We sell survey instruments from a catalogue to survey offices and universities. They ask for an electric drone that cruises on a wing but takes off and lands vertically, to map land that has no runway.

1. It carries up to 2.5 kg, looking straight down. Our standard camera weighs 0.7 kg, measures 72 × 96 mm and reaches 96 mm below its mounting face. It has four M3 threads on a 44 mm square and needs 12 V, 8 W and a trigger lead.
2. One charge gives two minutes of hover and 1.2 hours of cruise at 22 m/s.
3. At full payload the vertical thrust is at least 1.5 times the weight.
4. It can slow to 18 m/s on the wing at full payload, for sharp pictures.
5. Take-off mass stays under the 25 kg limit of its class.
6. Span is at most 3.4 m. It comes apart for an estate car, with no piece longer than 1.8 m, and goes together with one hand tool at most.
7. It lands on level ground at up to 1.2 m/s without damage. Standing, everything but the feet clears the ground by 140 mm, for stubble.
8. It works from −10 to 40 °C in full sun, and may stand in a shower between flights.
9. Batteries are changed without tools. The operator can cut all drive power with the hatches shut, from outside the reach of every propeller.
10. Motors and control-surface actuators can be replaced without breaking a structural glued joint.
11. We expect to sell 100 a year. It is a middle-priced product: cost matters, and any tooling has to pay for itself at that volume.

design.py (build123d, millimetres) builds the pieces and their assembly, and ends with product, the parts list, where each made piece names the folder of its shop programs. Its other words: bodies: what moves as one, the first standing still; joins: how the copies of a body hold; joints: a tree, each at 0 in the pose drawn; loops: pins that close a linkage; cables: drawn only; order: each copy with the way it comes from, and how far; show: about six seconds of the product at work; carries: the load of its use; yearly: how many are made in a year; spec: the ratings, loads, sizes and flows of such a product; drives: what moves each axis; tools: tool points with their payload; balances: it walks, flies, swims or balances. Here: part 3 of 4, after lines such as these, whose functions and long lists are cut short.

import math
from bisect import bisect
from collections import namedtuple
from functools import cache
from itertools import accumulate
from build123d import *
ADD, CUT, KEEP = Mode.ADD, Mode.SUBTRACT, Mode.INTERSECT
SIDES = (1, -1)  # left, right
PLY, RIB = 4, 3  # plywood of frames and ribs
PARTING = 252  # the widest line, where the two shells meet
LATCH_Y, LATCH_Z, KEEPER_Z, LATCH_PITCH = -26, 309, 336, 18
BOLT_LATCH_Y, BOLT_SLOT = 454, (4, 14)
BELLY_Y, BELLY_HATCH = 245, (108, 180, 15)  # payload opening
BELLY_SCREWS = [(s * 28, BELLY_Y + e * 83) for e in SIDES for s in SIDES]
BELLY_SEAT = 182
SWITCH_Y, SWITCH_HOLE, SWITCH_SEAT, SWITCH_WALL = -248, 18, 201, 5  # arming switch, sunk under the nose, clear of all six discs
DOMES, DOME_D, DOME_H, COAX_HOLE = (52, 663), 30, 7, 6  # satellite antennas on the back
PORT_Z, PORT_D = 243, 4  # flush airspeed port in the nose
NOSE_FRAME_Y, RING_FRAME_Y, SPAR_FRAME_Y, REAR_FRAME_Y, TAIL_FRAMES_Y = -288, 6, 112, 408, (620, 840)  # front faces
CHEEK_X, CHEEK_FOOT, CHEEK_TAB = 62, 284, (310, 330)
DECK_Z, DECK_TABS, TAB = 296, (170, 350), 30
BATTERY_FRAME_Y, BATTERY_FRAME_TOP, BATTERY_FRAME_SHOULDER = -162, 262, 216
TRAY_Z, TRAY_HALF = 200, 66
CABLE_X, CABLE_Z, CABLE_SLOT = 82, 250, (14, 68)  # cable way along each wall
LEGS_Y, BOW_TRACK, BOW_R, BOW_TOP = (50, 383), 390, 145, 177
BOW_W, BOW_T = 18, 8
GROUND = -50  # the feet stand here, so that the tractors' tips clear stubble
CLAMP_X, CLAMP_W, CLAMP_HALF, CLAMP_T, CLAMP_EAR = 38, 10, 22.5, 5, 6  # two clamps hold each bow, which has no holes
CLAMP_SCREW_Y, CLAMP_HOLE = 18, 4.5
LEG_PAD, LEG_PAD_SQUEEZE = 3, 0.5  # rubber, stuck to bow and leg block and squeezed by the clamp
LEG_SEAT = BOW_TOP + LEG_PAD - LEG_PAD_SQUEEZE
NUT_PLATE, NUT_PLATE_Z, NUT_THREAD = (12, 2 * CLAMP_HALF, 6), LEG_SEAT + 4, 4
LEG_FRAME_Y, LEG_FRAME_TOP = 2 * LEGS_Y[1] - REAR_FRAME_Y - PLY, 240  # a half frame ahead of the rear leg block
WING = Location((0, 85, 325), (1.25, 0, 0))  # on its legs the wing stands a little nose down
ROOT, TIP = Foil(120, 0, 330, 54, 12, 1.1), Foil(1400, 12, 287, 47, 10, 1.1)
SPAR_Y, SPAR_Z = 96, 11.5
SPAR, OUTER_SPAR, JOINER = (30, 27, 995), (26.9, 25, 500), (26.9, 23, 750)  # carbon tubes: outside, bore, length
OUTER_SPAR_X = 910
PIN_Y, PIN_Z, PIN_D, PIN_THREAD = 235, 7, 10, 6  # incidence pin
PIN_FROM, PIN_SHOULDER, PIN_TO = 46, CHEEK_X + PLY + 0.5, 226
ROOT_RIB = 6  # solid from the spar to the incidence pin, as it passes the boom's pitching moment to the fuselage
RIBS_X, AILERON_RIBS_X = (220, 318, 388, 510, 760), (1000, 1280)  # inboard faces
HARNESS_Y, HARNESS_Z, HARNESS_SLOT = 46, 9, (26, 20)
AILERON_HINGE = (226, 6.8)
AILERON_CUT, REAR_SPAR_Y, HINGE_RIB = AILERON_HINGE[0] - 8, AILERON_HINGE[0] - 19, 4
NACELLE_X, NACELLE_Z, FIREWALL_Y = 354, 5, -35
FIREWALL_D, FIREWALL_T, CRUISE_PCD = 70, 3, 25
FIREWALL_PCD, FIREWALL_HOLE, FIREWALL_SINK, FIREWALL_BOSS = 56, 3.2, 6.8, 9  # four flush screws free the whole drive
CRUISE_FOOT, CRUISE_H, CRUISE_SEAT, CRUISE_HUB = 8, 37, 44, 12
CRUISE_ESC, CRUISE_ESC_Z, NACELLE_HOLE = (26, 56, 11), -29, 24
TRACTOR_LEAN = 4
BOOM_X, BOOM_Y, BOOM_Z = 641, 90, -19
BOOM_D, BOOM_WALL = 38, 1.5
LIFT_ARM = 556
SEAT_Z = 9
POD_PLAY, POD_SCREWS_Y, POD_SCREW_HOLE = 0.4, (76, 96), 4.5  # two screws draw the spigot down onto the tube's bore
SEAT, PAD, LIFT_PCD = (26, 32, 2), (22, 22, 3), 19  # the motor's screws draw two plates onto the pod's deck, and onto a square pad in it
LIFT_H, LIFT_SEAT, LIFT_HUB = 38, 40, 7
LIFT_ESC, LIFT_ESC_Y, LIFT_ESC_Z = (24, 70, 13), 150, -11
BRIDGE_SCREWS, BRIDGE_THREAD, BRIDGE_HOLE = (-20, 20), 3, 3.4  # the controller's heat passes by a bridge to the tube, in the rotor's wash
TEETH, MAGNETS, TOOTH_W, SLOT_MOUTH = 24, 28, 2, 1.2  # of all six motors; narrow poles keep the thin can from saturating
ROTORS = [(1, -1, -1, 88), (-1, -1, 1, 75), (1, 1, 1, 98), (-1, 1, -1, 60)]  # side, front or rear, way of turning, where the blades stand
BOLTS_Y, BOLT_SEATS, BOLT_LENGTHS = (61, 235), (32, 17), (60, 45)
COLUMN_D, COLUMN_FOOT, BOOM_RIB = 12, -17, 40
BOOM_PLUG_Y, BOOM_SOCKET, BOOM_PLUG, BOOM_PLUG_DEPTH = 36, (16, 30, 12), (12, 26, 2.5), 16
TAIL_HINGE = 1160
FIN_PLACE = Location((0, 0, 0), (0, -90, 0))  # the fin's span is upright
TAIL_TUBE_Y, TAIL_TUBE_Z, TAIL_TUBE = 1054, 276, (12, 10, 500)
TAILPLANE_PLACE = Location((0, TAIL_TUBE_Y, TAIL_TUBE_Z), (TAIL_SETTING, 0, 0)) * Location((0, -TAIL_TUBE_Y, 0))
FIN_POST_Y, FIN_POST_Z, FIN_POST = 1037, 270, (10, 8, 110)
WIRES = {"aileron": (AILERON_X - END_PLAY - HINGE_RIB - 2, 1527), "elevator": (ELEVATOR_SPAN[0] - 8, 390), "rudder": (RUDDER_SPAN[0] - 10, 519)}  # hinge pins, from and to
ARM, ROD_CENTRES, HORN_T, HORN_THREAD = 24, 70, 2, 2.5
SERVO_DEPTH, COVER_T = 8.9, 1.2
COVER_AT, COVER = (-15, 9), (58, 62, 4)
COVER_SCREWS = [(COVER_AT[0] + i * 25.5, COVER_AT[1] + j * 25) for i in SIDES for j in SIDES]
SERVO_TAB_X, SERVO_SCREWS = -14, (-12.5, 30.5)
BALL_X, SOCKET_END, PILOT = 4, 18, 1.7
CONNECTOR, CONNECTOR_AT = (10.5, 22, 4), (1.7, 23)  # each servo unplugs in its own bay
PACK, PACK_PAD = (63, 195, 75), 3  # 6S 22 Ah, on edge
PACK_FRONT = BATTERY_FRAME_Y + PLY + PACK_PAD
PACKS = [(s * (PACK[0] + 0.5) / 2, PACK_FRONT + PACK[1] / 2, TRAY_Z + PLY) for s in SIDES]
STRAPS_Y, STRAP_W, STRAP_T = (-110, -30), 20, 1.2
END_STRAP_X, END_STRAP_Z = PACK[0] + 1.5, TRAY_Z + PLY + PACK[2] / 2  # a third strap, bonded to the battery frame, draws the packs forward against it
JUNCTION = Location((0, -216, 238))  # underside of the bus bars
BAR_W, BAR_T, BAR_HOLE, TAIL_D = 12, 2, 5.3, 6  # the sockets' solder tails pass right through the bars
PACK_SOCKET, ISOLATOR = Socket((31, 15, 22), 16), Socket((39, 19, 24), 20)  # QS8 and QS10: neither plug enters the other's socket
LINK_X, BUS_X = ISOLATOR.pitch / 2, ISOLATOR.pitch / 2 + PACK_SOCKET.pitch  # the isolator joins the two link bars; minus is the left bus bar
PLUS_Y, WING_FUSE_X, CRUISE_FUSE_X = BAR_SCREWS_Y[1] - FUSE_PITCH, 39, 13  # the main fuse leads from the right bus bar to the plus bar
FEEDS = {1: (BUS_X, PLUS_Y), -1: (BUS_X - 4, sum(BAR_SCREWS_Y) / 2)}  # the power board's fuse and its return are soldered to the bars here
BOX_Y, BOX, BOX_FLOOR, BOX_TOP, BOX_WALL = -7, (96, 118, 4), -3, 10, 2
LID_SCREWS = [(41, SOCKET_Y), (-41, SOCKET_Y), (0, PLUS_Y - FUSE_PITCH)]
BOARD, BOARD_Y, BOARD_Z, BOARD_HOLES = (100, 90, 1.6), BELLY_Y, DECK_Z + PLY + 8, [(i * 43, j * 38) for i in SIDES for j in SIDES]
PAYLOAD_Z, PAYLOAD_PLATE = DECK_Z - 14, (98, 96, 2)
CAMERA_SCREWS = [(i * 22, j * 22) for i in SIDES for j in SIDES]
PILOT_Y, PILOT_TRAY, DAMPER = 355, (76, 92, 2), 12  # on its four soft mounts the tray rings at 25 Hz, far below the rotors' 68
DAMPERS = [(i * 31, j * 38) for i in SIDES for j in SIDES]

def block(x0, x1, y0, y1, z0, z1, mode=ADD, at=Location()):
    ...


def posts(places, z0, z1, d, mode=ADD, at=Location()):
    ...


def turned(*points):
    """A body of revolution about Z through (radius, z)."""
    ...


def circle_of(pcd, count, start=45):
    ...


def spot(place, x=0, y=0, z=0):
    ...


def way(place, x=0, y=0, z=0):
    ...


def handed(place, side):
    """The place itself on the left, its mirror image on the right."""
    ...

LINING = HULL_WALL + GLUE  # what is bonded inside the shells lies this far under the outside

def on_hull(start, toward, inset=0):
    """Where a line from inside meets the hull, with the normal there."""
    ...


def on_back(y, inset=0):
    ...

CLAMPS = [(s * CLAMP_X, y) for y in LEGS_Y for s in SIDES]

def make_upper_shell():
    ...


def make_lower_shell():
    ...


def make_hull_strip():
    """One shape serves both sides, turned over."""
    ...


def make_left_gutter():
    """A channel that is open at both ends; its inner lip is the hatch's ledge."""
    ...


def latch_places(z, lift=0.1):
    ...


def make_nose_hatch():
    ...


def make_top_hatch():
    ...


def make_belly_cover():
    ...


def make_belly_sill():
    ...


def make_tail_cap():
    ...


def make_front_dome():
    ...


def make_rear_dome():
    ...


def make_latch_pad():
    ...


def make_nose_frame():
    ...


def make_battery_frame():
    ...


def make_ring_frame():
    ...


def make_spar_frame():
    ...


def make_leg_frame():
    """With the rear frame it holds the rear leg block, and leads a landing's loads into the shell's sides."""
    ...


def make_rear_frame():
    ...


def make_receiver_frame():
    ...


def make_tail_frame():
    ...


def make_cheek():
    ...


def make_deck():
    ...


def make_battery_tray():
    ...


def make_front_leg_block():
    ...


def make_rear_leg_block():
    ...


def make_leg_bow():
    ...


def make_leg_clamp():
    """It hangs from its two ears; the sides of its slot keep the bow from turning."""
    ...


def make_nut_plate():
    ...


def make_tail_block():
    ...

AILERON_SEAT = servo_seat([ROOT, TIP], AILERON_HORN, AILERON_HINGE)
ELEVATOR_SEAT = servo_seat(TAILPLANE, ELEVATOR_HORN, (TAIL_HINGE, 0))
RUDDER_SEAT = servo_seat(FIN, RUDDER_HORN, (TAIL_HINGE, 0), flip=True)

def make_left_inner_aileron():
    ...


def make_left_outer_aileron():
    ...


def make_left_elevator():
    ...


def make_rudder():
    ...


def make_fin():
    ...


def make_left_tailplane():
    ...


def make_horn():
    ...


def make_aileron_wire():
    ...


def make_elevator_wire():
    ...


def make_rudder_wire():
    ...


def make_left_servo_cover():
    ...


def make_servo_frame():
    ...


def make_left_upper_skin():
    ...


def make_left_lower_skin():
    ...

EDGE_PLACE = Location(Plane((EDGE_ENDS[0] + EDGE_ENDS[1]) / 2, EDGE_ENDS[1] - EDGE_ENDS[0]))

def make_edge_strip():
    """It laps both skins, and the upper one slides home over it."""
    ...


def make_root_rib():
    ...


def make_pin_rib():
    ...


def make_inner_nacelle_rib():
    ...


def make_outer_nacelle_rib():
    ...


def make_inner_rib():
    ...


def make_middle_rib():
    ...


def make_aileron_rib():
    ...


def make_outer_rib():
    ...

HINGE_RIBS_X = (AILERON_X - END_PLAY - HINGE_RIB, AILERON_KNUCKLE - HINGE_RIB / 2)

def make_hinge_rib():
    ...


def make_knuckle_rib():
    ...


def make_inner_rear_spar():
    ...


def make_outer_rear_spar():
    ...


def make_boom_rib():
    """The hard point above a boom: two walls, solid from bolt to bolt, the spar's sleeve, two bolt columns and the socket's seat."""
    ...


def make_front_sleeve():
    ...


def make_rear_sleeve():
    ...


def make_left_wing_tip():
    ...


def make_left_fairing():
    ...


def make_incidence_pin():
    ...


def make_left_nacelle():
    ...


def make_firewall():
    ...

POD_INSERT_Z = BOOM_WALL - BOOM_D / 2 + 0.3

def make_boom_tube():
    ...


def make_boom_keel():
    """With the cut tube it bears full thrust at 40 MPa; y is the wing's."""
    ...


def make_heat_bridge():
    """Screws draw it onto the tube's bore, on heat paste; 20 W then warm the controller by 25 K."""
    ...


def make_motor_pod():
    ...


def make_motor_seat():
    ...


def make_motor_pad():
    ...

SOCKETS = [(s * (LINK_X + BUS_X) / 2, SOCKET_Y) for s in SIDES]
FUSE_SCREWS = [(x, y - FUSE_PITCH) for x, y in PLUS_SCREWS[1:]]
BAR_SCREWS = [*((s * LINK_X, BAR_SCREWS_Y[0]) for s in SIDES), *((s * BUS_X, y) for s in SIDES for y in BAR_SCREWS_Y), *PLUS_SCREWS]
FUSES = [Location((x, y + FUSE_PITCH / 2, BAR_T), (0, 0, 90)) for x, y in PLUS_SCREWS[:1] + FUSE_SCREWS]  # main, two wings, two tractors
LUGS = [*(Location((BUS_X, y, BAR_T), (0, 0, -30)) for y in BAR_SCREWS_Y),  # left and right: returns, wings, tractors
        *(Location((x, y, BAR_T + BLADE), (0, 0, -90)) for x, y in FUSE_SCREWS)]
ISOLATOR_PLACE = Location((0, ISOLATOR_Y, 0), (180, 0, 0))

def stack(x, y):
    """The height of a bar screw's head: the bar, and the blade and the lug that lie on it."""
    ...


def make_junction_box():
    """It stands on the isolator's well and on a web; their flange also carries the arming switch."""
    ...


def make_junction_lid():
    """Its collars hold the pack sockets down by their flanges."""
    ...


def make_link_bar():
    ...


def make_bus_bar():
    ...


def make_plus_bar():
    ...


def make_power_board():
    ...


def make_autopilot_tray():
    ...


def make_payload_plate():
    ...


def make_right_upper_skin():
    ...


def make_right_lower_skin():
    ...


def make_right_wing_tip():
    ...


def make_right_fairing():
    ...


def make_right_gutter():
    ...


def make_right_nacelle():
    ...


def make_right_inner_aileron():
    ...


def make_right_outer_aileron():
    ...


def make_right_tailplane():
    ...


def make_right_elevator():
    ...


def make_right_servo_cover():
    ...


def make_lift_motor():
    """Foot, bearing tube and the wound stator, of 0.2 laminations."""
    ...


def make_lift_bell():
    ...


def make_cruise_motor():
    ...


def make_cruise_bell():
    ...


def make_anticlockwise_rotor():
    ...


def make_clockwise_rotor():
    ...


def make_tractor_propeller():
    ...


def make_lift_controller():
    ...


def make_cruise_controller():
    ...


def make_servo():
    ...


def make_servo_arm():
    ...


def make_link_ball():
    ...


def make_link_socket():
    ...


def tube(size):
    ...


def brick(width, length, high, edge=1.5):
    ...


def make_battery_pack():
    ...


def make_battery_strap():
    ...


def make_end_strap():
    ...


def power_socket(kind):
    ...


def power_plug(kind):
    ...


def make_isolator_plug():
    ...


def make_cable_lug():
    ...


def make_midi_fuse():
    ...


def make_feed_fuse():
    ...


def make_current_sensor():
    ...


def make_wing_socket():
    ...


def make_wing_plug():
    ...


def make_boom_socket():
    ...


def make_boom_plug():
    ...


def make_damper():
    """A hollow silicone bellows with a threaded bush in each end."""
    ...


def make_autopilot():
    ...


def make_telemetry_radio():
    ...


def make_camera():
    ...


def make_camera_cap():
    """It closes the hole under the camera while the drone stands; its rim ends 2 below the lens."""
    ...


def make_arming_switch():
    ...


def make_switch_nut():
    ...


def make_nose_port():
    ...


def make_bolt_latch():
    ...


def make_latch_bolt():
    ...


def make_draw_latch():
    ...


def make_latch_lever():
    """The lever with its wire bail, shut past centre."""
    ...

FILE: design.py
def make_latch_keeper():
    with BuildPart() as part:
        with BuildSketch():
            Polygon((-12, -3), (12, -3), (12, 3), (4, 7), (-4, 7), (-12, 3), align=None)
        extrude(amount=1)
        block(-3.5, 3.5, -3, -1.95, 0, 4.4)
        block(-3.5, 3.5, -3, -0.4, 3.4, 4.4)
        posts([(e * LATCH_PITCH / 2, 0) for e in SIDES], 0, 1, 2.4, CUT)
    return part.part


# ================================================================ standard parts
HEADS = {2.5: (4.5, 2), 3: (5.5, 2.5), 4: (7, 3), 5: (8.5, 4)}  # ISO 4762: head and key


def hexagon(across, z0, z1):
    return Solid.extrude(Face(Wire.make_polygon([(x, y, z0) for x, y in circle_of(across / math.cos(math.pi / 6), 6, 0)])), (0, 0, z1 - z0))


def cap_screw(d, length):
    head, key = HEADS[d]
    with BuildPart() as part:
        add(turned((0, -length), (0.38 * d, -length), (d / 2, 0.12 * d - length), (d / 2, 0), (head / 2, 0), (head / 2, 0.9 * d), (head / 2 - 0.08 * d, d), (0, d)))
        add(hexagon(key, 0.45 * d, d), mode=CUT)
    return part.part


def button_screw(d, length):
    r, high = 0.95 * d, 0.55 * d
    with BuildPart() as part:
        add(turned((0, -length), (0.38 * d, -length), (d / 2, 0.12 * d - length), (d / 2, 0), (r, 0), (r, 0.15 * high), (0.9 * r, 0.4 * high), (0.4 * r, high), (0, high)))
        add(hexagon(0.62 * d, 0.4 * high, high), mode=CUT)
    return part.part


def sunk_screw(d, length):
    with BuildPart() as part:
        add(turned((0, -length), (0.4 * d, -length), (d / 2, 0.1 * d - length), (d / 2, -0.62 * d), (1.12 * d, 0), (0, 0)))
        add(hexagon(0.67 * d, -0.44 * d, 0), mode=CUT)
    return part.part


def tapping_screw():
    with BuildPart() as part:
        add(turned((0, -6.5), (0.2, -6.5), (1.1, -4.74), (1.1, 0), (2.1, 0), (2.1, 1.06), (1.4, 1.83), (0, 1.83)))
        block(-1, 1, -0.25, 0.25, 0.85, 2, CUT)
        block(-0.25, 0.25, -1, 1, 0.85, 2, CUT)
    return part.part


def nut(d, across, high):
    with BuildPart() as part:
        add(hexagon(across, 0, high))
        posts([(0, 0)], 0, high, d, CUT)
    return part.part


def lock_nut(d, across, high, total):
    with BuildPart() as part:
        add(hexagon(across, 0, high))
        add(turned((0, high), (0.47 * across, high), (0.4 * across, total), (0, total)))
        posts([(0, 0)], 0, total, d, CUT)
    return part.part


def ring(bore, d, z0, z1):
    with BuildPart() as part:
        posts([(0, 0)], z0, z1, d)
        posts([(0, 0)], z0, z1, bore, CUT)
    return part.part


def make_rigging_nut():
    with BuildPart() as part:
        add(turned((3, 0), (6, 0), (6, 7.8), (12, 7.8), (12, 13.8), (3, 13.8)))
    return part.part


def spacer(length, stud=0):
    with BuildPart() as part:
        add(hexagon(5.5, 0, length))
        posts([(0, 0)], length - 6 if stud else 0, length, 3, CUT)
        if stud:
            posts([(0, 0)], -stud, 0, 3)
    return part.part


def make_push_rod():
    with BuildPart() as part:
        add(turned((0, 0), (1.5, 0), (1.5, -49.64), (1.15, -50), (0, -50)))
    return part.part


# ================================================================ where the copies stand
def at(x=0, y=0, z=0, turn=(0, 0, 0)):
    return Location((x, y, z), turn)


# HERE raises the whole drone, so that its feet stand on z = 0
HERE, DOWN, ALONG_X, AFT, FORWARD = at(z=-GROUND), at(turn=(180, 0, 0)), at(turn=(0, 90, 0)), at(turn=(-90, 0, 0)), at(turn=(90, 0, 0))


def both(place):
    return [handed(place, side) for side in SIDES]


def rib_places(x, thick=RIB, frame=WING):
    return [frame * at(x), frame * at(-x - thick)]


BOOMS = both(WING * at(BOOM_X, BOOM_Y, BOOM_Z))
CLAMP_PLACES = [at(x, y, LEG_SEAT) for x, y in CLAMPS]
PODS = [BOOMS[side < 0] * at(0, end * LIFT_ARM, 0, (0, 0, 180 * (end > 0))) for side, end, _, _ in ROTORS]
LIFTS = [pod * at(z=SEAT_Z) for pod in PODS]
LIFT_BLADES = [lift * at(z=LIFT_SEAT + LIFT_HUB / 2, turn=(0, 0, rotor[3])) for lift, rotor in zip(LIFTS, ROTORS)]
CRUISES = both(WING * at(NACELLE_X, FIREWALL_Y, NACELLE_Z) * FORWARD)
HUB_TOPS = [p * at(z=LIFT_SEAT + LIFT_HUB) for p in LIFTS] + [p * at(z=CRUISE_SEAT + CRUISE_HUB) for p in CRUISES]
BRIDGES = [pod * at(y=LIFT_ESC_Y) for pod in PODS]
LIFT_ESCS = [bridge * at(0, -LIFT_ESC[1] / 2, LIFT_ESC_Z) for bridge in BRIDGES]
CRUISE_ESCS = both(WING * at(NACELLE_X, 0, CRUISE_ESC_Z))

Link = namedtuple("Link", "name side servo horn travel")
LINKS = [Link(f"{hand} {name}", side, *(handed(frame * place, side) for place in seat), travel)
         for name, frame, seat, travel in (("aileron", WING, AILERON_SEAT, 20), ("elevator", TAILPLANE_PLACE, ELEVATOR_SEAT, 25)) for hand, side in zip(("left", "right"), SIDES)]
LINKS.append(Link("rudder", 1, *(FIN_PLACE * place for place in RUDDER_SEAT), 25))


def facing(link, place, x, y, z):
    """A place on a linkage whose Z points away from the servo, along its shaft."""
    return place * at(link.side * x, y, z, (0, link.side * 90, 0))


def rod_ends(link):
    """The two ball links' places, each with its Y toward the other."""
    a, b = (Vector(spot(place, link.side * BALL_X, 0, -ARM)) for place in (link.servo, link.horn))
    axis = Vector(way(link.servo, 1))
    return [Location(Plane(p, (q - p).cross(axis), axis)) for p, q in ((a, b), (b, a))]


LATCH_PLATE = 1
LATCHES, KEEPERS = latch_places(LATCH_Z), latch_places(KEEPER_Z)
BOLT_LATCH = on_back(BOLT_LATCH_Y, LINING)
PORT = at(0, on_hull((0, 0, PORT_Z), (0, -1, 0))[0].Y - 1, PORT_Z) * AFT
DECK_TOP = DECK_Z + PLY
RADIO, RECEIVER = at(-2, 140, DECK_TOP), at(44, 140, DECK_TOP)
AUTOPILOT = at(0, PILOT_Y, DECK_TOP + DAMPER + PILOT_TRAY[2])
SATELLITE = at(0, TAIL_FRAMES_Y[0], PARTING) * FORWARD
AIRSPEED = at(0, NOSE_FRAME_Y, PORT_Z) * FORWARD
SENSORS = both(at(CABLE_X, RING_FRAME_Y, CABLE_Z) * FORWARD)
WING_PLUGS = both(WING * at(ROOT.x, HARNESS_Y, HARNESS_Z, (0, -90, 0)))
RIGGING = both(WING * at(CHEEK_X, PIN_Y, PIN_Z, (0, -90, 0)))
BOOM_PLUGS = [WING * at(s * BOOM_X, BOOM_PLUG_Y, COLUMN_FOOT, (0, 0, 90 - 90 * s)) for s in SIDES]  # keyed opposite ways, so that a boom fits its own side only
CONNECTORS = [link.servo * at(link.side * CONNECTOR_AT[0], CONNECTOR_AT[1], COVER_T - SERVO_DEPTH) for link in LINKS]

if __name__ == "__main__":
    pieces = {}

    def copies(make, places, *sizes):
        if (make, sizes) not in pieces:
            pieces[make, sizes] = make(*sizes)
        return [HERE * place * pieces[make, sizes] for place in places]

    assembly = Compound(children=[
        HERE * make_lower_shell(),  # Lower shell-1
        HERE * make_upper_shell(),  # Upper shell-1
        *copies(make_hull_strip, [at(z=PARTING, turn=(0, 90 - 90 * s, 0)) for s in SIDES]),  # Hull strip
        HERE * make_left_gutter(),  # Left gutter-1
        HERE * make_right_gutter(),  # Right gutter-1
        HERE * make_nose_hatch(),  # Nose hatch-1
        HERE * make_top_hatch(),  # Top hatch-1
        HERE * make_belly_cover(),  # Belly cover-1
        HERE * make_belly_sill(),  # Belly sill-1
        HERE * make_tail_cap(),  # Tail cap-1
        HERE * make_tail_block(),  # Tail block-1
        HERE * on_back(DOMES[0]) * make_front_dome(),  # Front dome-1
        HERE * on_back(DOMES[1]) * make_rear_dome(),  # Rear dome-1
        *copies(brick, [on_back(y) * at(z=DOME_H - 6) for y in DOMES], 15, 15, 4),  # Patch antenna
        HERE * at(y=NOSE_FRAME_Y) * make_nose_frame(),  # Nose frame-1
        HERE * at(y=BATTERY_FRAME_Y) * make_battery_frame(),  # Battery frame-1
        HERE * at(y=RING_FRAME_Y) * make_ring_frame(),  # Ring frame-1
        HERE * at(y=SPAR_FRAME_Y) * make_spar_frame(),  # Spar frame-1
        HERE * at(y=LEG_FRAME_Y) * make_leg_frame(),  # Leg frame-1
        HERE * at(y=REAR_FRAME_Y) * make_rear_frame(),  # Rear frame-1
        HERE * at(y=TAIL_FRAMES_Y[0]) * make_receiver_frame(),  # Receiver frame-1

        HERE * at(y=TAIL_FRAMES_Y[1]) * make_tail_frame(),  # Tail frame-1
        *copies(make_cheek, rib_places(CHEEK_X, PLY, at())),  # Cheek
        HERE * at(z=DECK_Z) * make_deck(),  # Deck-1
        HERE * at(z=TRAY_Z) * make_battery_tray(),  # Battery tray-1
        HERE * make_front_leg_block(),  # Front leg block-1
        HERE * make_rear_leg_block(),  # Rear leg block-1
        *copies(make_leg_bow, [at(y=y) for y in LEGS_Y]),  # Leg bow
        *copies(brick, [p * DOWN for p in CLAMP_PLACES], CLAMP_W, BOW_W, LEG_PAD),  # Leg pad
        *copies(make_leg_clamp, CLAMP_PLACES),  # Leg clamp
        *copies(make_nut_plate, [at(x, y, NUT_PLATE_Z) for x, y in CLAMPS]),  # Nut plate
        *copies(button_screw, [p * at(0, e * CLAMP_SCREW_Y, -CLAMP_EAR) * DOWN for p in CLAMP_PLACES for e in SIDES], 4, 16),  # Leg screw
        *copies(ring, [at(x, y, BELLY_SEAT) * DOWN for x, y in BELLY_SCREWS], 3, 4, -4, 0),  # Belly insert
        *copies(button_screw, [at(x, y, 179.3) * DOWN for x, y in BELLY_SCREWS], 3, 8),  # Belly screw
        *copies(make_latch_pad, latch_places(LATCH_Z, -LINING - 0.05)),  # Latch pad
        *copies(make_draw_latch, LATCHES),  # Draw latch
        *copies(make_latch_lever, LATCHES),  # Latch lever
        *copies(make_latch_keeper, KEEPERS),  # Latch keeper
        *copies(tapping_screw, [p * at(e * LATCH_PITCH / 2, 0, LATCH_PLATE) for p in LATCHES + KEEPERS for e in SIDES]),  # Latch screw
        HERE * BOLT_LATCH * make_bolt_latch(),  # Bolt latch-1
        HERE * BOLT_LATCH * make_latch_bolt(),  # Latch bolt-1
        *copies(tube, [WING * at(-JOINER[2] / 2, SPAR_Y, SPAR_Z) * ALONG_X], JOINER),  # Wing joiner
        HERE * WING * make_left_fairing(),  # Left fairing-1
        HERE * WING * make_right_fairing(),  # Right fairing-1
        *copies(make_wing_socket, WING_PLUGS),  # Wing socket

        HERE * WING * make_left_upper_skin(),  # Left upper skin-1
        HERE * WING * make_left_lower_skin(),  # Left lower skin-1
        HERE * WING * make_right_upper_skin(),  # Right upper skin-1
        HERE * WING * make_right_lower_skin(),  # Right lower skin-1
        *copies(make_edge_strip, both(WING * EDGE_PLACE)),  # Edge strip
        HERE * WING * make_left_wing_tip(),  # Left wing tip-1
        HERE * WING * make_right_wing_tip(),  # Right wing tip-1
        *copies(tube, both(WING * at(ROOT.x, SPAR_Y, SPAR_Z) * ALONG_X), SPAR),  # Main spar
        *copies(tube, both(WING * at(OUTER_SPAR_X, SPAR_Y, SPAR_Z) * ALONG_X), OUTER_SPAR),  # Outer spar
        *copies(make_root_rib, rib_places(ROOT.x, ROOT_RIB)),  # Root rib
        *copies(make_pin_rib, rib_places(RIBS_X[0])),  # Pin rib
        *copies(make_inner_nacelle_rib, rib_places(RIBS_X[1])),  # Inner nacelle rib
        *copies(make_outer_nacelle_rib, rib_places(RIBS_X[2])),  # Outer nacelle rib
        *copies(make_inner_rib, rib_places(RIBS_X[3])),  # Inner rib
        *copies(make_boom_rib, both(WING * at(BOOM_X))),  # Boom rib
        *copies(make_front_sleeve, both(WING * at(BOOM_X, BOLTS_Y[0]))),  # Front sleeve
        *copies(make_rear_sleeve, both(WING * at(BOOM_X, BOLTS_Y[1]))),  # Rear sleeve
        *copies(make_middle_rib, rib_places(RIBS_X[4])),  # Middle rib
        *copies(make_hinge_rib, rib_places(HINGE_RIBS_X[0], HINGE_RIB)),  # Hinge rib
        *copies(make_aileron_rib, rib_places(AILERON_RIBS_X[0])),  # Aileron rib
        *copies(make_knuckle_rib, rib_places(HINGE_RIBS_X[1], HINGE_RIB)),  # Knuckle rib
        *copies(make_outer_rib, rib_places(AILERON_RIBS_X[1])),  # Outer rib
        *copies(make_inner_rear_spar, [WING * at(0, REAR_SPAR_Y + RIB / 2, 0, (0, 0, 90 - 90 * s)) for s in SIDES]),  # Inner rear spar
        *copies(make_outer_rear_spar, [WING * at(0, REAR_SPAR_Y + RIB / 2, 0, (0, 0, 90 - 90 * s)) for s in SIDES]),  # Outer rear spar
        *copies(make_incidence_pin, both(WING * at(PIN_FROM, PIN_Y, PIN_Z) * ALONG_X)),  # Incidence pin
        *copies(ring, RIGGING, 6.4, 12, 0, 0.5),  # Rigging washer
        *copies(make_rigging_nut, [p * at(z=0.5) for p in RIGGING]),  # Rigging nut
        *copies(make_wing_plug, WING_PLUGS),  # Wing plug
        *copies(make_boom_socket, BOOM_PLUGS),  # Boom socket
        *copies(make_servo_frame, [link.servo * at(link.side * COVER_AT[0], COVER_AT[1]) for link in LINKS[:2]]),  # Servo frame
        HERE * WING * make_left_inner_aileron(),  # Left inner aileron-1
        HERE * WING * make_left_outer_aileron(),  # Left outer aileron-1
        HERE * WING * make_right_inner_aileron(),  # Right inner aileron-1
        HERE * WING * make_right_outer_aileron(),  # Right outer aileron-1
        *copies(make_aileron_wire, both(WING * at(WIRES["aileron"][0], *AILERON_HINGE))[:1] + [WING * at(-WIRES["aileron"][1], *AILERON_HINGE)]),  # Aileron wire

        HERE * WING * at(NACELLE_X) * make_left_nacelle(),  # Left nacelle-1
        HERE * WING * at(-NACELLE_X) * make_right_nacelle(),  # Right nacelle-1
        *copies(make_firewall, CRUISES),  # Firewall
        *copies(ring, [p * at(x, y, -FIREWALL_T) for p in CRUISES for x, y in circle_of(FIREWALL_PCD, 4)], 3, 4, -5, 0),  # Firewall insert
        *copies(sunk_screw, [p * at(x, y) for p in CRUISES for x, y in circle_of(FIREWALL_PCD, 4)], 3, 8),  # Firewall screw
        *copies(make_cruise_motor, CRUISES),  # Cruise motor
        *copies(make_cruise_bell, CRUISES),  # Cruise bell
        *copies(cap_screw, [p * at(x, y, -FIREWALL_T) * DOWN for p in CRUISES for x, y in circle_of(CRUISE_PCD, 4)], 3, 8),  # Cruise motor screw
        *copies(make_tractor_propeller, [p * at(z=CRUISE_SEAT + CRUISE_HUB / 2, turn=(0, 0, 90 - TRACTOR_LEAN)) for p in CRUISES]),  # Tractor propeller
        *copies(make_cruise_controller, CRUISE_ESCS),  # Cruise controller

        *copies(make_boom_tube, BOOMS),  # Boom tube
        *copies(make_boom_keel, [boom * at(y=-BOOM_Y) for boom in BOOMS]),  # Boom keel
        *copies(make_boom_plug, BOOM_PLUGS),  # Boom plug
        *copies(cap_screw, both(WING * at(BOOM_X, BOLTS_Y[0], BOLT_SEATS[0])), 5, BOLT_LENGTHS[0]),  # Front boom bolt
        *copies(cap_screw, both(WING * at(BOOM_X, BOLTS_Y[1], BOLT_SEATS[1])), 5, BOLT_LENGTHS[1]),  # Rear boom bolt
        *copies(make_motor_pod, PODS),  # Motor pod
        *copies(ring, [p * at(0, y, POD_INSERT_Z) * DOWN for p in PODS for y in POD_SCREWS_Y], 4, 5, -6, 0),  # Pod insert
        *copies(button_screw, [p * at(0, y, -BOOM_D / 2) * DOWN for p in PODS for y in POD_SCREWS_Y], 4, 8),  # Pod screw
        *copies(make_motor_seat, [p * at(z=z) for p in LIFTS for z in (-SEAT[2], -2 * SEAT[2] - PAD[2])]),  # Motor seat
        *copies(make_motor_pad, [p * at(z=-SEAT[2] - PAD[2]) for p in LIFTS]),  # Motor pad
        *copies(make_lift_motor, LIFTS),  # Lift motor
        *copies(make_lift_bell, LIFTS),  # Lift bell
        *copies(cap_screw, [p * at(x, y, -2 * SEAT[2] - PAD[2]) * DOWN for p in LIFTS for x, y in circle_of(LIFT_PCD, 4)], 3, 12),  # Lift motor screw
        *copies(make_clockwise_rotor, [p for p, rotor in zip(LIFT_BLADES, ROTORS) if rotor[2] < 0]),  # Clockwise rotor
        *copies(make_anticlockwise_rotor, [p for p, rotor in zip(LIFT_BLADES, ROTORS) if rotor[2] > 0]),  # Anticlockwise rotor
        *copies(ring, HUB_TOPS, 6.4, 12, 0, 1.6),  # Propeller washer
        *copies(lock_nut, [p * at(z=1.6) for p in HUB_TOPS], 6, 10, 5.2, 7),  # Propeller nut
        *copies(make_lift_controller, LIFT_ESCS),  # Lift controller
        *copies(make_heat_bridge, BRIDGES),  # Heat bridge
        *copies(button_screw, [p * at(0, y, -BOOM_D / 2) * DOWN for p in BRIDGES for y in BRIDGE_SCREWS], BRIDGE_THREAD, 6),  # Bridge screw

        HERE * FIN_PLACE * make_fin(),  # Fin-1
        HERE * FIN_PLACE * make_rudder(),  # Rudder-1
        HERE * FIN_PLACE * at(WIRES["rudder"][0], TAIL_HINGE) * make_rudder_wire(),  # Rudder wire-1
        *copies(tube, [at(0, FIN_POST_Y, FIN_POST_Z)], FIN_POST),  # Fin post
        HERE * TAILPLANE_PLACE * make_left_tailplane(),  # Left tailplane-1
        HERE * TAILPLANE_PLACE * make_right_tailplane(),  # Right tailplane-1
        HERE * TAILPLANE_PLACE * make_left_elevator(),  # Left elevator-1
        HERE * TAILPLANE_PLACE * make_right_elevator(),  # Right elevator-1
        *copies(make_elevator_wire, [TAILPLANE_PLACE * at(x, TAIL_HINGE) for x in (WIRES["elevator"][0], -WIRES["elevator"][1])]),  # Elevator wire
        *copies(tube, [TAILPLANE_PLACE * at(-TAIL_TUBE[2] / 2, TAIL_TUBE_Y) * ALONG_X], TAIL_TUBE),  # Tail tube

        *copies(make_left_servo_cover, [link.servo for link in LINKS if link.side > 0]),  # Left servo cover
        *copies(make_right_servo_cover, [link.servo for link in LINKS if link.side < 0]),  # Right servo cover
        *copies(make_servo, [link.servo * at(turn=(0, 90 - 90 * link.side, 0)) for link in LINKS]),  # Servo
        *copies(make_servo_arm, [link.servo * at(turn=(0, 0, 90 - 90 * link.side)) for link in LINKS]),  # Servo arm
        *copies(tapping_screw, [facing(link, link.servo, SERVO_TAB_X + 2, y, 0) for link in LINKS for y in SERVO_SCREWS]),  # Servo screw
        *copies(brick, CONNECTORS, *CONNECTOR),  # Servo connector
        *copies(tapping_screw, [link.servo * at(link.side * x, y, -SERVO_DEPTH) * DOWN for link in LINKS for x, y in COVER_SCREWS]),  # Cover screw
        *copies(make_horn, [link.horn for link in LINKS]),  # Horn
        *copies(make_link_ball, [end for link in LINKS for end in rod_ends(link)]),  # Link ball
        *copies(make_link_socket, [end for link in LINKS for end in rod_ends(link)]),  # Link socket
        *copies(cap_screw, [facing(link, p, BALL_X + 3, 0, -ARM) for link in LINKS for p in (link.servo, link.horn)], 2.5, 10),  # Link screw
        *copies(nut, [facing(link, p, -HORN_T / 2 - 2, 0, -ARM) for link in LINKS for p in (link.servo, link.horn)], 2.5, 5, 2),  # Link nut
        *copies(make_push_rod, [rod_ends(link)[0] * at(y=10) * FORWARD for link in LINKS]),  # Push rod
        *copies(nut, [end * at(y=SOCKET_END) * AFT for link in LINKS for end in rod_ends(link)], 3, 5.5, 1.5),  # Rod nut

        *copies(make_battery_pack, [at(*place) for place in PACKS]),  # Battery pack
        HERE * at(0, PACK_FRONT, END_STRAP_Z) * FORWARD * brick(100, 24, PACK_PAD),  # Battery pad-1
        *copies(make_battery_strap, [at(0, y, TRAY_Z) for y in STRAPS_Y]),  # Battery strap
        HERE * at(0, BATTERY_FRAME_Y, END_STRAP_Z) * make_end_strap(),  # End strap-1
        HERE * JUNCTION * make_junction_box(),  # Junction box-1
        HERE * JUNCTION * at(z=BOX_TOP) * make_junction_lid(),  # Junction lid-1
        *copies(make_bus_bar, [JUNCTION * at(s * BUS_X) for s in SIDES]),  # Bus bar
        *copies(make_link_bar, [JUNCTION * at(s * LINK_X) for s in SIDES]),  # Link bar
        HERE * JUNCTION * at(y=PLUS_Y, turn=(0, 0, -90)) * make_plus_bar(),  # Plus bar-1
        *copies(ring, [JUNCTION * at(x, y, BAR_T * ((x, y) in FUSE_SCREWS)) for x, y in BAR_SCREWS + FUSE_SCREWS], 5, 6, -6, 0),  # Bar insert
        *copies(cap_screw, [JUNCTION * at(x, y, stack(x, y)) for x, y in BAR_SCREWS + FUSE_SCREWS], 5, 8),  # Bar screw
        *copies(make_midi_fuse, [JUNCTION * FUSES[0]]),  # Main fuse
        *copies(make_midi_fuse, [JUNCTION * fuse for fuse in FUSES[1:3]]),  # Wing fuse
        *copies(make_midi_fuse, [JUNCTION * fuse for fuse in FUSES[3:]]),  # Cruise fuse
        HERE * JUNCTION * at(*FEEDS[1], BAR_T) * make_feed_fuse(),  # Feed fuse-1
        *copies(make_cable_lug, [JUNCTION * lug for lug in LUGS]),  # Cable lug
        *copies(power_socket, [JUNCTION * at(x, y, BAR_T) for x, y in SOCKETS], PACK_SOCKET),  # Power socket
        *copies(power_plug, [JUNCTION * at(x, y, BAR_T + PACK_SOCKET.size[2]) for x, y in SOCKETS], PACK_SOCKET),  # Pack plug
        HERE * JUNCTION * ISOLATOR_PLACE * power_socket(ISOLATOR),  # Isolator socket-1
        HERE * JUNCTION * ISOLATOR_PLACE * at(z=ISOLATOR.size[2]) * make_isolator_plug(),  # Isolator plug-1
        *copies(ring, [JUNCTION * at(x, y, BOX_TOP) for x, y in LID_SCREWS], 3, 4, -4, 0),  # Lid insert
        *copies(button_screw, [JUNCTION * at(x, y, BOX_TOP + BOX_WALL) for x, y in LID_SCREWS], 3, 6),  # Lid screw
        *copies(make_current_sensor, SENSORS),  # Current sensor
        HERE * at(0, BOARD_Y, BOARD_Z) * make_power_board(),  # Power board-1
        *copies(spacer, [at(x, BOARD_Y + y, DECK_TOP) for x, y in BOARD_HOLES], BOARD_Z - DECK_TOP, 10),  # Board spacer
        *copies(button_screw, [at(x, BOARD_Y + y, BOARD_Z + BOARD[2]) for x, y in BOARD_HOLES], 3, 6),  # Board screw
        *copies(spacer, [at(x, BOARD_Y + y, PAYLOAD_Z) for x, y in BOARD_HOLES], DECK_Z - PAYLOAD_Z),  # Payload spacer
        HERE * at(0, BELLY_Y, PAYLOAD_Z - PAYLOAD_PLATE[2]) * make_payload_plate(),  # Payload plate-1
        *copies(cap_screw, [at(x, BOARD_Y + y, PAYLOAD_Z - PAYLOAD_PLATE[2]) * DOWN for x, y in BOARD_HOLES], 3, 8),  # Payload screw
        HERE * at(0, BELLY_Y, PAYLOAD_Z - PAYLOAD_PLATE[2]) * make_camera(),  # Camera-1
        HERE * at(0, BELLY_Y, 177.9) * make_camera_cap(),  # Camera cap-1
        *copies(cap_screw, [at(x, BELLY_Y + y, PAYLOAD_Z) for x, y in CAMERA_SCREWS], 3, 8),  # Camera screw
        *copies(make_damper, [at(x, PILOT_Y + y, DECK_TOP) for x, y in DAMPERS]),  # Damper
        *copies(button_screw, [at(x, PILOT_Y + y, DECK_Z) * DOWN for x, y in DAMPERS], 3, 8),  # Damper screw
        HERE * at(0, PILOT_Y, DECK_TOP + DAMPER) * make_autopilot_tray(),  # Autopilot tray-1
        *copies(button_screw, [AUTOPILOT * at(x, y) for x, y in DAMPERS], 3, 6),  # Tray screw
        HERE * AUTOPILOT * make_autopilot(),  # Autopilot-1
        HERE * RADIO * make_telemetry_radio(),  # Telemetry radio-1
        HERE * RECEIVER * brick(22, 36, 10),  # Control receiver-1
        HERE * SATELLITE * brick(50, 40, 14, 4),  # Satellite receiver-1
        HERE * AIRSPEED * brick(26, 20, 12),  # Airspeed sensor-1
        HERE * PORT * make_nose_port(),  # Nose port-1
        HERE * at(0, SWITCH_Y, SWITCH_SEAT) * make_arming_switch(),  # Arming switch-1
        HERE * at(0, SWITCH_Y, SWITCH_SEAT + SWITCH_WALL) * make_switch_nut(),  # Switch nut-1
    ])


# ================================================================ the product
def names(piece, *numbers):
    return [f"{piece}-{n}" for n in numbers]


def batch(piece, k, size):
    """The k-th set of so many copies, counted from 1."""
    return names(piece, *range((k - 1) * size + 1, k * size + 1))


def made(material, finish, *pieces):
    return {name: {"folder": name.lower().replace(" ", "_"), "material": material, "finish": finish} for name in pieces}


def bought(name, finish, grams, material, **more):
    return {"bought": name, "finish": finish, "grams": grams, "material": material, **more}


def thread(d, start, end, male=False):
    return {"male": male, "d": d, "pitch": {2.5: 0.45, 3: 0.5, 5: 0.8, 6: 1, 12: 1}[d], "from": list(start), "to": list(end)}


def pair(*pieces):
    return [f"{hand} {name}" for name in pieces for hand in ("Left", "Right")]


WHITE, NYLON, CARBON = "#f1efe9 paint", "#e4e2da plastic", "#1b1b1d plastic"
ALLOY, STRONG_ALLOY = "aluminium 6061-T6", "aluminium 7075-T6"
TEAL, RED = "#1c8f9b paint", "#9b1c24 paint"
LIFT_MOTOR = f"brushless outrunner motor 4125, {TEETH} slots, {MAGNETS} poles, 170 rpm/V, 44.4 V, 1700 W peak, knurled propeller seat"
CRUISE_MOTOR = f"brushless outrunner motor 3720, {TEETH} slots, {MAGNETS} poles, 160 rpm/V, 44.4 V, 700 W peak, knurled propeller seat"
SERVO = "digital servo 36 x 15 x 30, 7.4 V, steel gears 300:1, 2 N m, with aluminium arm"
BALL_LINK, DRAW_LATCH, BOLT = "ball link M3 with 5.5 ball", "miniature stainless draw latch", "spring bolt hatch latch"

PIECES = {
    **made("ABS", WHITE, "Upper shell", "Lower shell", *pair("upper skin", "lower skin")),
    **made("ABS", NYLON, "Hull strip", "Edge strip"),
    **made("PA12", WHITE, "Nose hatch", "Top hatch", "Belly cover", "Tail cap", "Front dome", "Rear dome", "Motor pod", "Fin", "Rudder",
           *pair("fairing", "wing tip", "nacelle", "inner aileron", "outer aileron", "tailplane", "elevator", "servo cover")),
    **made("PA12", NYLON, "Belly sill", "Tail block", "Front leg block", "Rear leg block", "Latch pad", "Boom rib", "Hinge rib", "Knuckle rib",
           "Servo frame", "Junction box", "Junction lid", *pair("gutter")),
    **made("plywood", "plywood", "Nose frame", "Battery frame", "Ring frame", "Spar frame", "Leg frame", "Rear frame", "Receiver frame", "Tail frame", "Cheek", "Deck", "Battery tray", "Root rib",
           "Pin rib", "Inner nacelle rib", "Outer nacelle rib", "Inner rib", "Middle rib", "Aileron rib", "Outer rib", "Inner rear spar", "Outer rear spar"),
    **made(ALLOY, WHITE, "Firewall", "Motor seat", "Leg clamp"),
    **made(ALLOY, "aluminium", "Boom keel", "Heat bridge", "Motor pad", "Nut plate", "Front sleeve", "Rear sleeve", "Horn", "Payload plate", "Autopilot tray"),
    **made(STRONG_ALLOY, WHITE, "Boom tube"),
    **made(STRONG_ALLOY, "black paint", "Leg bow"),
    **made(STRONG_ALLOY, "aluminium", "Incidence pin"),
    **made("stainless steel 304", "stainless steel", "Aileron wire", "Elevator wire", "Rudder wire"),
    **made("copper", "copper", "Bus bar", "Link bar", "Plus bar"),
    **made("FR4", "green", "Power board"),
    "Wing joiner": bought("carbon fibre tube 27 x 23 x 750, ground", CARBON, 180, "carbon fibre"),
    "Main spar": bought("carbon fibre tube 30 x 27 x 995", CARBON, 208, "carbon fibre"),
    "Outer spar": bought("carbon fibre tube 27 x 25 x 500, ground", CARBON, 60, "carbon fibre"),
    "Tail tube": bought("carbon fibre tube 12 x 10 x 500", CARBON, 27, "carbon fibre"),
    "Fin post": bought("carbon fibre tube 10 x 8 x 110", CARBON, 5, "carbon fibre"),
    "Lift motor": bought(LIFT_MOTOR, RED, 225, "aluminium", threads=[thread(3, (x, y, 0), (x, y, 6.5)) for x, y in circle_of(LIFT_PCD, 4)]),
    "Lift bell": bought(LIFT_MOTOR, TEAL, 112, "steel", threads=[thread(6, (0, 0, LIFT_SEAT + LIFT_HUB + 13), (0, 0, LIFT_SEAT + LIFT_HUB - 2), True)]),
    "Cruise motor": bought(CRUISE_MOTOR, RED, 135, "aluminium", threads=[thread(3, (x, y, 0), (x, y, 6.5)) for x, y in circle_of(CRUISE_PCD, 4)]),
    "Cruise bell": bought(CRUISE_MOTOR, TEAL, 75, "steel", threads=[thread(6, (0, 0, CRUISE_SEAT + CRUISE_HUB + 10), (0, 0, CRUISE_SEAT + CRUISE_HUB - 2), True)]),
    "Clockwise rotor": bought("carbon propeller 24 x 8, clockwise", CARBON, 62, "carbon fibre"),
    "Anticlockwise rotor": bought("carbon propeller 24 x 8, anticlockwise", CARBON, 62, "carbon fibre"),
    "Tractor propeller": bought("carbon propeller 18 x 12", CARBON, 55, "carbon fibre"),
    "Lift controller": bought("brushless speed controller 52 V 60 A with heat plate and capacitors", "black plastic", 55, "aluminium"),
    "Cruise controller": bought("brushless speed controller 52 V 30 A with heat sink and capacitors", "black plastic", 38, "aluminium"),
    "Servo": bought(SERVO, "#8d1f2b paint", 38, "aluminium"),
    "Servo arm": bought(SERVO, "aluminium", 4, "aluminium", threads=[thread(2.5, (1, 0, -ARM), (-1, 0, -ARM))]),
    "Servo connector": bought("locking in-line servo connector, 3 contacts, keyed, 4 A", "black plastic", 2, "PA6"),
    "Link ball": bought(BALL_LINK, "brass", 0.5, "brass"),
    "Link socket": bought(BALL_LINK, "black plastic", 0.6, "PA6", threads=[thread(3, (0, SOCKET_END, 0), (0, 9, 0))]),
    "Battery pack": bought("semi-solid lithium polymer battery 6S 22.2 V 22 Ah, 110 A, 220 A peak, with protection board and thermistor", "#27406b plastic", 1950, "battery"),
    "Battery pad": bought("self-adhesive foam pad 100 x 24 x 3", "black rubber", 1, "foam"),
    "Battery strap": bought("hook-and-loop battery strap 20 x 500", "black fabric", 9, "fabric", flexible=True),
    "End strap": bought("hook-and-loop battery strap 20 x 750", "black fabric", 14, "fabric", flexible=True),
    "Leg pad": bought("EPDM pad 18 x 10 x 3, 70 Shore, adhesive on both faces", "black rubber", 0.7, "rubber"),
    "Power socket": bought("QS8 flanged socket, 8 mm contacts, 110 A, 200 A peak", "black plastic", 24, "PA6"),
    "Pack plug": bought("QS8 cable plug, 8 mm contacts, 110 A, 200 A peak", "black plastic", 20, "PA6"),
    "Isolator socket": bought("QS10 flanged socket, 10 mm contacts, 180 A, 300 A peak", "#c0281e plastic", 38, "PA6"),
    "Isolator plug": bought("QS10 anti-spark shorting plug, battery isolator switch, 180 A, 300 A peak", "#c0281e plastic", 36, "PA6"),
    "Cable lug": bought("upright copper ring lug M5 for 14 to 10 AWG, sleeved", "tin", 4, "copper"),
    "Main fuse": bought("MIDI bolt-down fuse 150 A 58 V", "#d9671e plastic", 6, "PA6"),
    "Wing fuse": bought("MIDI bolt-down fuse 80 A 58 V", "white plastic", 6, "PA6"),
    "Cruise fuse": bought("MIDI bolt-down fuse 30 A 58 V", "#7a4a24 plastic", 6, "PA6"),
    "Feed fuse": bought("upright fuse holder with 5 x 20 ceramic fuse 10 A 125 V", "black plastic", 5, "PA6"),
    "Current sensor": bought("Hall current sensor 100 A, 5 V, 9 mm window", "#2554a8 plastic", 14, "PA6"),
    "Wing socket": bought("blind-mate socket, 2 x 100 A, 1 x 30 A and 6 signal contacts", "black plastic", 18, "PA6"),
    "Wing plug": bought("blind-mate flanged plug whose insert floats 1 mm each way, 2 x 100 A, 1 x 30 A and 6 signal contacts", "black plastic", 22, "PA6"),
    "Boom socket": bought("blind-mate socket, 2 x 80 A and 4 signal contacts", "black plastic", 11, "PA6"),
    "Boom plug": bought("blind-mate two-way plug whose insert floats 1 mm each way, 2 x 80 A and 4 signal contacts", "black plastic", 14, "PA6"),
    "Autopilot": bought("autopilot with inertial sensors and barometer, 5 V 3 W", "#d9671e plastic", 75, "ABS"),
    "Telemetry radio": bought("telemetry radio 900 MHz with antenna, 5 V 3 W", "black plastic", 45, "aluminium"),
    "Control receiver": bought("control receiver 2.4 GHz, 5 V 0.5 W", "black plastic", 12, "ABS"),
    "Satellite receiver": bought("two-antenna satellite receiver with compass, 5 V 1 W", "#3a3d42 plastic", 40, "ABS"),
    "Patch antenna": bought("ceramic patch antenna 15 x 15 x 4", "#c9b79a plastic", 5, "ceramic"),
    "Airspeed sensor": bought("differential pressure sensor, 5 V", "#3a3d42 plastic", 8, "ABS"),
    "Nose port": bought("flush pitot port with hose barb", "stainless steel", 2, "stainless steel"),
    "Arming switch": bought("latching push switch M12, 24 V 1 A", "#c0281e plastic", 6, "PA6", threads=[thread(12, (0, 0, 16), (0, 0, 1), True)]),
    "Switch nut": bought("panel nut M12 x 1", "brass", 1.5, "brass", threads=[thread(12, (0, 0, 0), (0, 0, 2.5))]),
    "Camera": bought("mapping camera 61 MP with 35 mm lens, trigger input and exposure output, 12 V 8 W", "black plastic", 700, "aluminium", threads=[thread(3, (x, y, 0), (x, y, -8)) for x, y in CAMERA_SCREWS]),
    "Camera cap": bought("flanged silicone plug for a 56 mm hole, with grip", "#c0281e rubber", 8, "silicone"),
    "Damper": bought("hollow silicone bellows mount 14 x 12, 0.7 N/mm, M3 both ends", "#3f7fc4 rubber", 2, "silicone",
                     threads=[thread(3, (0, 0, 0), (0, 0, 4.5)), thread(3, (0, 0, DAMPER), (0, 0, DAMPER - 4.5))]),
    "Board spacer": bought("hexagon spacer M3 x 8, male and female", "brass", 2, "brass", threads=[thread(3, (0, 0, 8), (0, 0, 2)), thread(3, (0, 0, 0), (0, 0, -10), True)]),
    "Payload spacer": bought("hexagon spacer M3 x 14, female", "brass", 2.5, "brass", threads=[thread(3, (0, 0, 0), (0, 0, DECK_Z - PAYLOAD_Z))]),
    "Draw latch": bought(DRAW_LATCH, "stainless steel", 4, "stainless steel"),
    "Latch lever": bought(DRAW_LATCH, "stainless steel", 4, "stainless steel"),
    "Latch keeper": bought("stainless keeper hook", "stainless steel", 2, "stainless steel"),
    "Bolt latch": bought(BOLT, "brass", 5, "brass"),
    "Latch bolt": bought(BOLT, WHITE, 2, "steel"),
    "Firewall screw": {"bought": "ISO10642 M3x8", "finish": WHITE},
    "Bridge screw": {"bought": "ISO7380 M3x6", "finish": WHITE},
    # screws in metal threads go in with thread locker; nylon inserts, jam nuts and spring washers lock the rest
    **{name: {"bought": size} for name, size in {
        "Leg screw": "ISO7380 M4x16", "Belly insert": "INSERT M3x4",
        "Belly screw": "ISO7380 M3x8", "Latch screw": "TAPPING 2.2x6.5", "Rigging washer": "DIN137 M6", "Rigging nut": "DIN466 M6", "Cruise motor screw": "ISO4762 M3x8",
        "Front boom bolt": f"ISO4762 M5x{BOLT_LENGTHS[0]}", "Rear boom bolt": f"ISO4762 M5x{BOLT_LENGTHS[1]}", "Lift motor screw": "ISO4762 M3x12",
        "Propeller washer": "ISO7089 M6", "Propeller nut": "ISO7040 M6", "Servo screw": "TAPPING 2.2x6.5", "Cover screw": "TAPPING 2.2x6.5",
        "Link screw": "ISO4762 M2.5x10", "Link nut": "ISO4032 M2.5", "Push rod": "ROD M3x50", "Rod nut": "ISO4035 M3",
        "Bar insert": "INSERT M5x6", "Bar screw": "ISO4762 M5x8", "Lid insert": "INSERT M3x4",
        "Lid screw": "ISO7380 M3x6", "Board screw": "ISO7380 M3x6", "Payload screw": "ISO4762 M3x8", "Camera screw": "ISO4762 M3x8",
        "Damper screw": "ISO7380 M3x8", "Tray screw": "ISO7380 M3x6", "Firewall insert": "INSERT M3x5", "Pod insert": "INSERT M4x6", "Pod screw": "ISO7380 M4x8"}.items()},
}

HANDS = [(1, "Left", 1), (2, "Right", -1)]  # copy number, name, side
ROTOR_NAMES = ["front left rotor", "front right rotor", "rear left rotor", "rear right rotor"]
ROTOR_BLADES = ["Clockwise rotor-1", "Anticlockwise rotor-1", "Anticlockwise rotor-2", "Clockwise rotor-2"]
FLAPS = [["Left outer aileron-1", "Left inner aileron-1"], ["Right outer aileron-1", "Right inner aileron-1"], ["Left elevator-1"], ["Right elevator-1"], ["Rudder-1"]]
COVERS = ["Left servo cover-1", "Right servo cover-1", "Left servo cover-2", "Right servo cover-2", "Left servo cover-3"]
FULL_RIBS = ["Root rib", "Pin rib", "Inner nacelle rib", "Outer nacelle rib", "Inner rib", "Boom rib", "Middle rib", "Hinge rib", "Aileron rib"]
OUTER_RIBS = ["Knuckle rib", "Outer rib"]

# ---------------------------------------------------------------- axes
BODIES, JOINTS, LOOPS, DRIVES = {"frame": ["Lower shell-1"]}, [], [], []
for k, (name, place, blades) in enumerate(zip(ROTOR_NAMES, LIFTS, ROTOR_BLADES), 1):
    BODIES[name] = [f"Lift bell-{k}", blades, f"Propeller washer-{k}", f"Propeller nut-{k}"]
    JOINTS.append({"name": name, "type": "hinge", "on": "frame", "moves": name, "at": spot(HERE * place), "axis": way(place, z=ROTORS[k - 1][2])})
    # direct drive: hover with the full payload (20 kg) takes 49 N, 4,050 rpm and 1.4 N m; 2.4 N m gives 83 N at 5,250 rpm, 1.7 times the weight
    # the rating (32 A in the windings) holds for the three minutes of take-off and landing, not for ever
    DRIVES.append({"joint": name, "by": [f"Lift motor-{k}", f"Lift bell-{k}"], "rated": 1.8, "peak": 2.4, "speed": 5250 * 6})

for (k, hand, _), place in zip(HANDS, CRUISES):
    name = f"{hand.lower()} tractor"
    BODIES[name] = [f"Cruise bell-{k}", f"Tractor propeller-{k}", f"Propeller washer-{k + 4}", f"Propeller nut-{k + 4}"]
    JOINTS.append({"name": name, "type": "hinge", "on": "frame", "moves": name, "at": spot(HERE * place), "axis": way(place, z=1)})
    # direct drive: cruise at 22 m/s takes 8.5 N, 4,450 rpm and 0.55 N m; the drag of the bows' last 50 mm adds 4 per cent
    DRIVES.append({"joint": name, "by": [f"Cruise motor-{k}", f"Cruise bell-{k}"], "rated": 0.6, "peak": 1, "speed": 5400 * 6})
for k, (link, flap_copies) in enumerate(zip(LINKS, FLAPS), 1):
    arm, rod, axis, ends = f"{link.name} servo", f"{link.name} rod", way(link.servo, 1), rod_ends(link)
    BODIES[link.name] = [*flap_copies, f"Horn-{k}", f"Link ball-{2 * k}", f"Link screw-{2 * k}", f"Link nut-{2 * k}"]
    BODIES[arm] = [f"Servo arm-{k}", f"Link ball-{2 * k - 1}", f"Link screw-{2 * k - 1}", f"Link nut-{2 * k - 1}"]
    BODIES[rod] = [f"Push rod-{k}", *batch("Link socket", k, 2), *batch("Rod nut", k, 2)]
    JOINTS += [{"name": link.name, "type": "hinge", "on": "frame", "moves": link.name, "at": spot(HERE * link.horn), "axis": axis, "range": [-link.travel, link.travel]},
               {"name": arm, "type": "hinge", "on": "frame", "moves": arm, "at": spot(HERE * link.servo), "axis": axis},
               {"name": rod, "type": "hinge", "on": arm, "moves": rod, "at": spot(HERE * ends[0]), "axis": axis}]
    LOOPS.append({"between": [rod, link.name], "at": spot(HERE * ends[1]), "axis": axis})
    DRIVES.append({"joint": link.name, "by": [f"Servo-{k}", f"Servo arm-{k}"], "rated": 1, "peak": 2, "speed": 400})


# ---------------------------------------------------------------- joins
# The spar is bonded to the root rib alone: the other ribs and the tip bear on it and slide, so that the skins grow freely in the sun
# The main spar ends short of the knuckle rib, which the skins draw toward it in the cold
def join(how, host, *others):
    return [[other, host, how] for other in others]


FRAMES = [f"{name} frame-1" for name in ("Ring", "Spar", "Rear", "Receiver", "Tail")]
BAR_INSERTS, LID_INSERTS = batch("Bar insert", 1, len(BAR_SCREWS + FUSE_SCREWS)), batch("Lid insert", 1, len(LID_SCREWS))
JOINS = [
    *join("glue", "Lower shell-1", "Upper shell-1", "Nose frame-1", "Battery frame-1", "Leg frame-1", *FRAMES, "Tail block-1", "Tail cap-1", "Belly sill-1", "Front leg block-1", "Rear leg block-1",
          "Junction box-1", "Nose port-1", *names("Hull strip", 1, 2)),
    *join("glue", "Upper shell-1", *FRAMES, "Tail block-1", "Tail cap-1", "Front dome-1", "Rear dome-1", "Latch pad-1", "Latch pad-2", "Bolt latch-1", "Fin-1",
          *names("Hull strip", 1, 2), "Left gutter-1", "Right gutter-1"),
    *join("glue", "Front dome-1", "Patch antenna-1"), *join("glue", "Rear dome-1", "Patch antenna-2"),
    *join("glue", "Battery tray-1", "Battery frame-1", "Ring frame-1", "Spar frame-1", "Front leg block-1"), *join("tie", "Battery tray-1", *names("Battery strap", 1, 2)),
    *join("glue", "Battery frame-1", "End strap-1", "Battery pad-1"), *join("glue", "Ring frame-1", *names("Current sensor", 1, 2)),
    *join("glue", "Deck-1", "Telemetry radio-1", "Control receiver-1"), *join("glue", "Autopilot tray-1", "Autopilot-1"),
    *join("glue", "Receiver frame-1", "Satellite receiver-1"), *join("glue", "Nose frame-1", "Airspeed sensor-1"),
    *join("press", "Belly sill-1", *batch("Belly insert", 1, 4)), *join("press", "Belly cover-1", "Camera cap-1"),
    *join("glue", "Front leg block-1", "Ring frame-1", "Spar frame-1", *batch("Nut plate", 1, 2), *batch("Leg pad", 1, 2)),
    *join("glue", "Rear leg block-1", "Leg frame-1", "Rear frame-1", *batch("Nut plate", 2, 2), *batch("Leg pad", 2, 2)),
    *join("press", "Junction box-1", *BAR_INSERTS, *LID_INSERTS), *join("solder", "Plus bar-1", "Feed fuse-1"),
    *join("solder", "Isolator socket-1", *names("Link bar", 1, 2)), *join("press", "Isolator socket-1", "Isolator plug-1"),
    *join("glue", "Tail block-1", "Tail tube-1", "Fin post-1"), *join("glue", "Fin-1", "Fin post-1"),
    *join("glue", "Fin-1", "Rudder wire-1"),  # a drop at the tip keeps each hinge pin; warmed, it lets go
]
for k, hand, _ in HANDS:
    ribs = [f"{name}-{k}" for name in FULL_RIBS + OUTER_RIBS + ["Inner rear spar", "Outer rear spar"]]
    JOINS += [
        *join("glue", f"Leg bow-{k}", *batch("Leg pad", k, 2)),
        *join("solder", f"Power socket-{k}", f"Bus bar-{k}", f"Link bar-{k}"), *join("press", f"Power socket-{k}", f"Pack plug-{k}"),
        *join("glue", f"Cheek-{k}", "Deck-1", "Spar frame-1", "Rear frame-1", "Wing joiner-1"),
        *join("glue", f"{hand} fairing-1", "Upper shell-1", "Wing joiner-1", f"Wing socket-{k}"),
        *join("glue", f"{hand} tailplane-1", "Upper shell-1", "Tail tube-1", f"Elevator wire-{k}"), *join("glue", f"{hand} wing tip-1", f"Aileron wire-{k}"),
        *join("glue", f"Main spar-{k}", f"Outer spar-{k}", f"Root rib-{k}"),
        *join("glue", f"{hand} lower skin-1", *ribs, f"{hand} upper skin-1", f"{hand} wing tip-1", f"{hand} nacelle-1", f"Servo frame-{k}", f"Edge strip-{k}"),
        *join("glue", f"{hand} upper skin-1", *ribs, f"{hand} wing tip-1", f"{hand} nacelle-1", f"Edge strip-{k}"),
        *join("glue", f"Incidence pin-{k}", f"Root rib-{k}", f"Pin rib-{k}"),
        *join("glue", f"Root rib-{k}", f"Wing plug-{k}"), *join("glue", f"Boom rib-{k}", f"Boom socket-{k}", f"Front sleeve-{k}", f"Rear sleeve-{k}"),
        *join("glue", f"{hand} nacelle-1", f"Cruise controller-{k}"), *join("press", f"{hand} nacelle-1", *batch("Firewall insert", k, 4)),
        *join("glue", f"Boom keel-{k}", f"Boom tube-{k}", f"Boom plug-{k}"),
    ]
for k in range(1, 5):
    JOINS += join("glue", f"Motor pod-{k}", *batch("Motor seat", k, 2), f"Motor pad-{k}") + join("press", f"Motor pod-{k}", *batch("Pod insert", k, 2))
    JOINS += join("glue", f"Heat bridge-{k}", f"Motor pod-{k}", f"Lift controller-{k}")
for k, flap_copies in enumerate(FLAPS, 1):
    JOINS += join("glue", flap_copies[0], *flap_copies[1:], f"Horn-{k}") + join("glue", COVERS[k - 1], f"Servo connector-{k}")


# ---------------------------------------------------------------- cables
# Main rail: two packs in series, 44.4 V, 22 Ah, on 8 AWG leads; 68 A in hover with the full payload, 180 A with all six drives at their peak.
#   The isolator plug, under the nose, joins the two link bars between the packs and cuts all drives. A 150 A fuse feeds the plus bar.
#   From there each wing has an 80 A fuse and a 10 AWG lead for its boom (74 A peak), and a 30 A fuse and a 14 AWG lead for its nacelle; its 10 AWG return passes a current sensor.
#   Lift motors 1 to 4: lift controllers 1 to 4 (37 A peak each), three phase leads each. Cruise motors: cruise controllers (16 A peak each). No brakes or encoders.
#   Bullet plugs, which are not drawn, part the phase leads, and part the lift controllers' leads at the boom plug so that these draw out with the pod
# Power board, from the plus bar by the 10 A feed fuse: 5 V 3.5 A for autopilot, radios and sensors, behind a fuse of its own; 12 V 1 A for the camera;
#   and for each of the five servos a converter of its own, 7.4 V 3.5 A, against 2.7 A at stall. Each servo's lead parts at a connector in its bay.
#   The autopilot's eleven outputs reach controllers and servos through the board, and so do the camera's trigger and its exposure signal, in the camera's lead.
#   The arming switch enables the buffer that passes the six motor signals, which resistors otherwise hold low; in flight the autopilot bridges the switch.
#   Board plugs that fit each other share one pin-out: XH with 6 pins for the wings, 5 for the autopilot, 4 for the camera, 3 for the tail servos and 2 for the switch; PH for the sensors.
BEND = 3.5  # bend radius in diameters
PACK_LEAD, MAIN, BRANCH, PHASE, SIGNAL, THIN = 6.5, 5, 3.5, 3, 2.5, 2  # diameters
CORE, COAX = 1.2, 2.8  # 22 AWG and RG174
UP, DN, OUT, IN, BACK, AHEAD = (0, 0, 1), (0, 0, -1), (1, 0, 0), (-1, 0, 0), (0, 1, 0), (0, -1, 0)
POLES = {1: "red", -1: "black"}


def lead(d, colour, *corners, place=at()):
    """A cable in straight runs from corner to corner, with a bend at each."""
    spots = [Vector(spot(HERE * place, *p)) for p in corners]
    runs = [(b - a).normalized() for a, b in zip(spots, spots[1:])]
    through = [(spots[0], runs[0])]
    for p, a, b in zip(spots[1:], runs, runs[1:]):
        back = max(BEND * d * math.tan(math.radians(a.get_angle(b)) / 2), d)
        through += [(p - a * back, a), (p + b * back, b)]
    return {"d": d, "finish": f"{colour} rubber", "through": [["frame", list(p), list(v)] for p, v in through + [(spots[-1], runs[-1])]]}
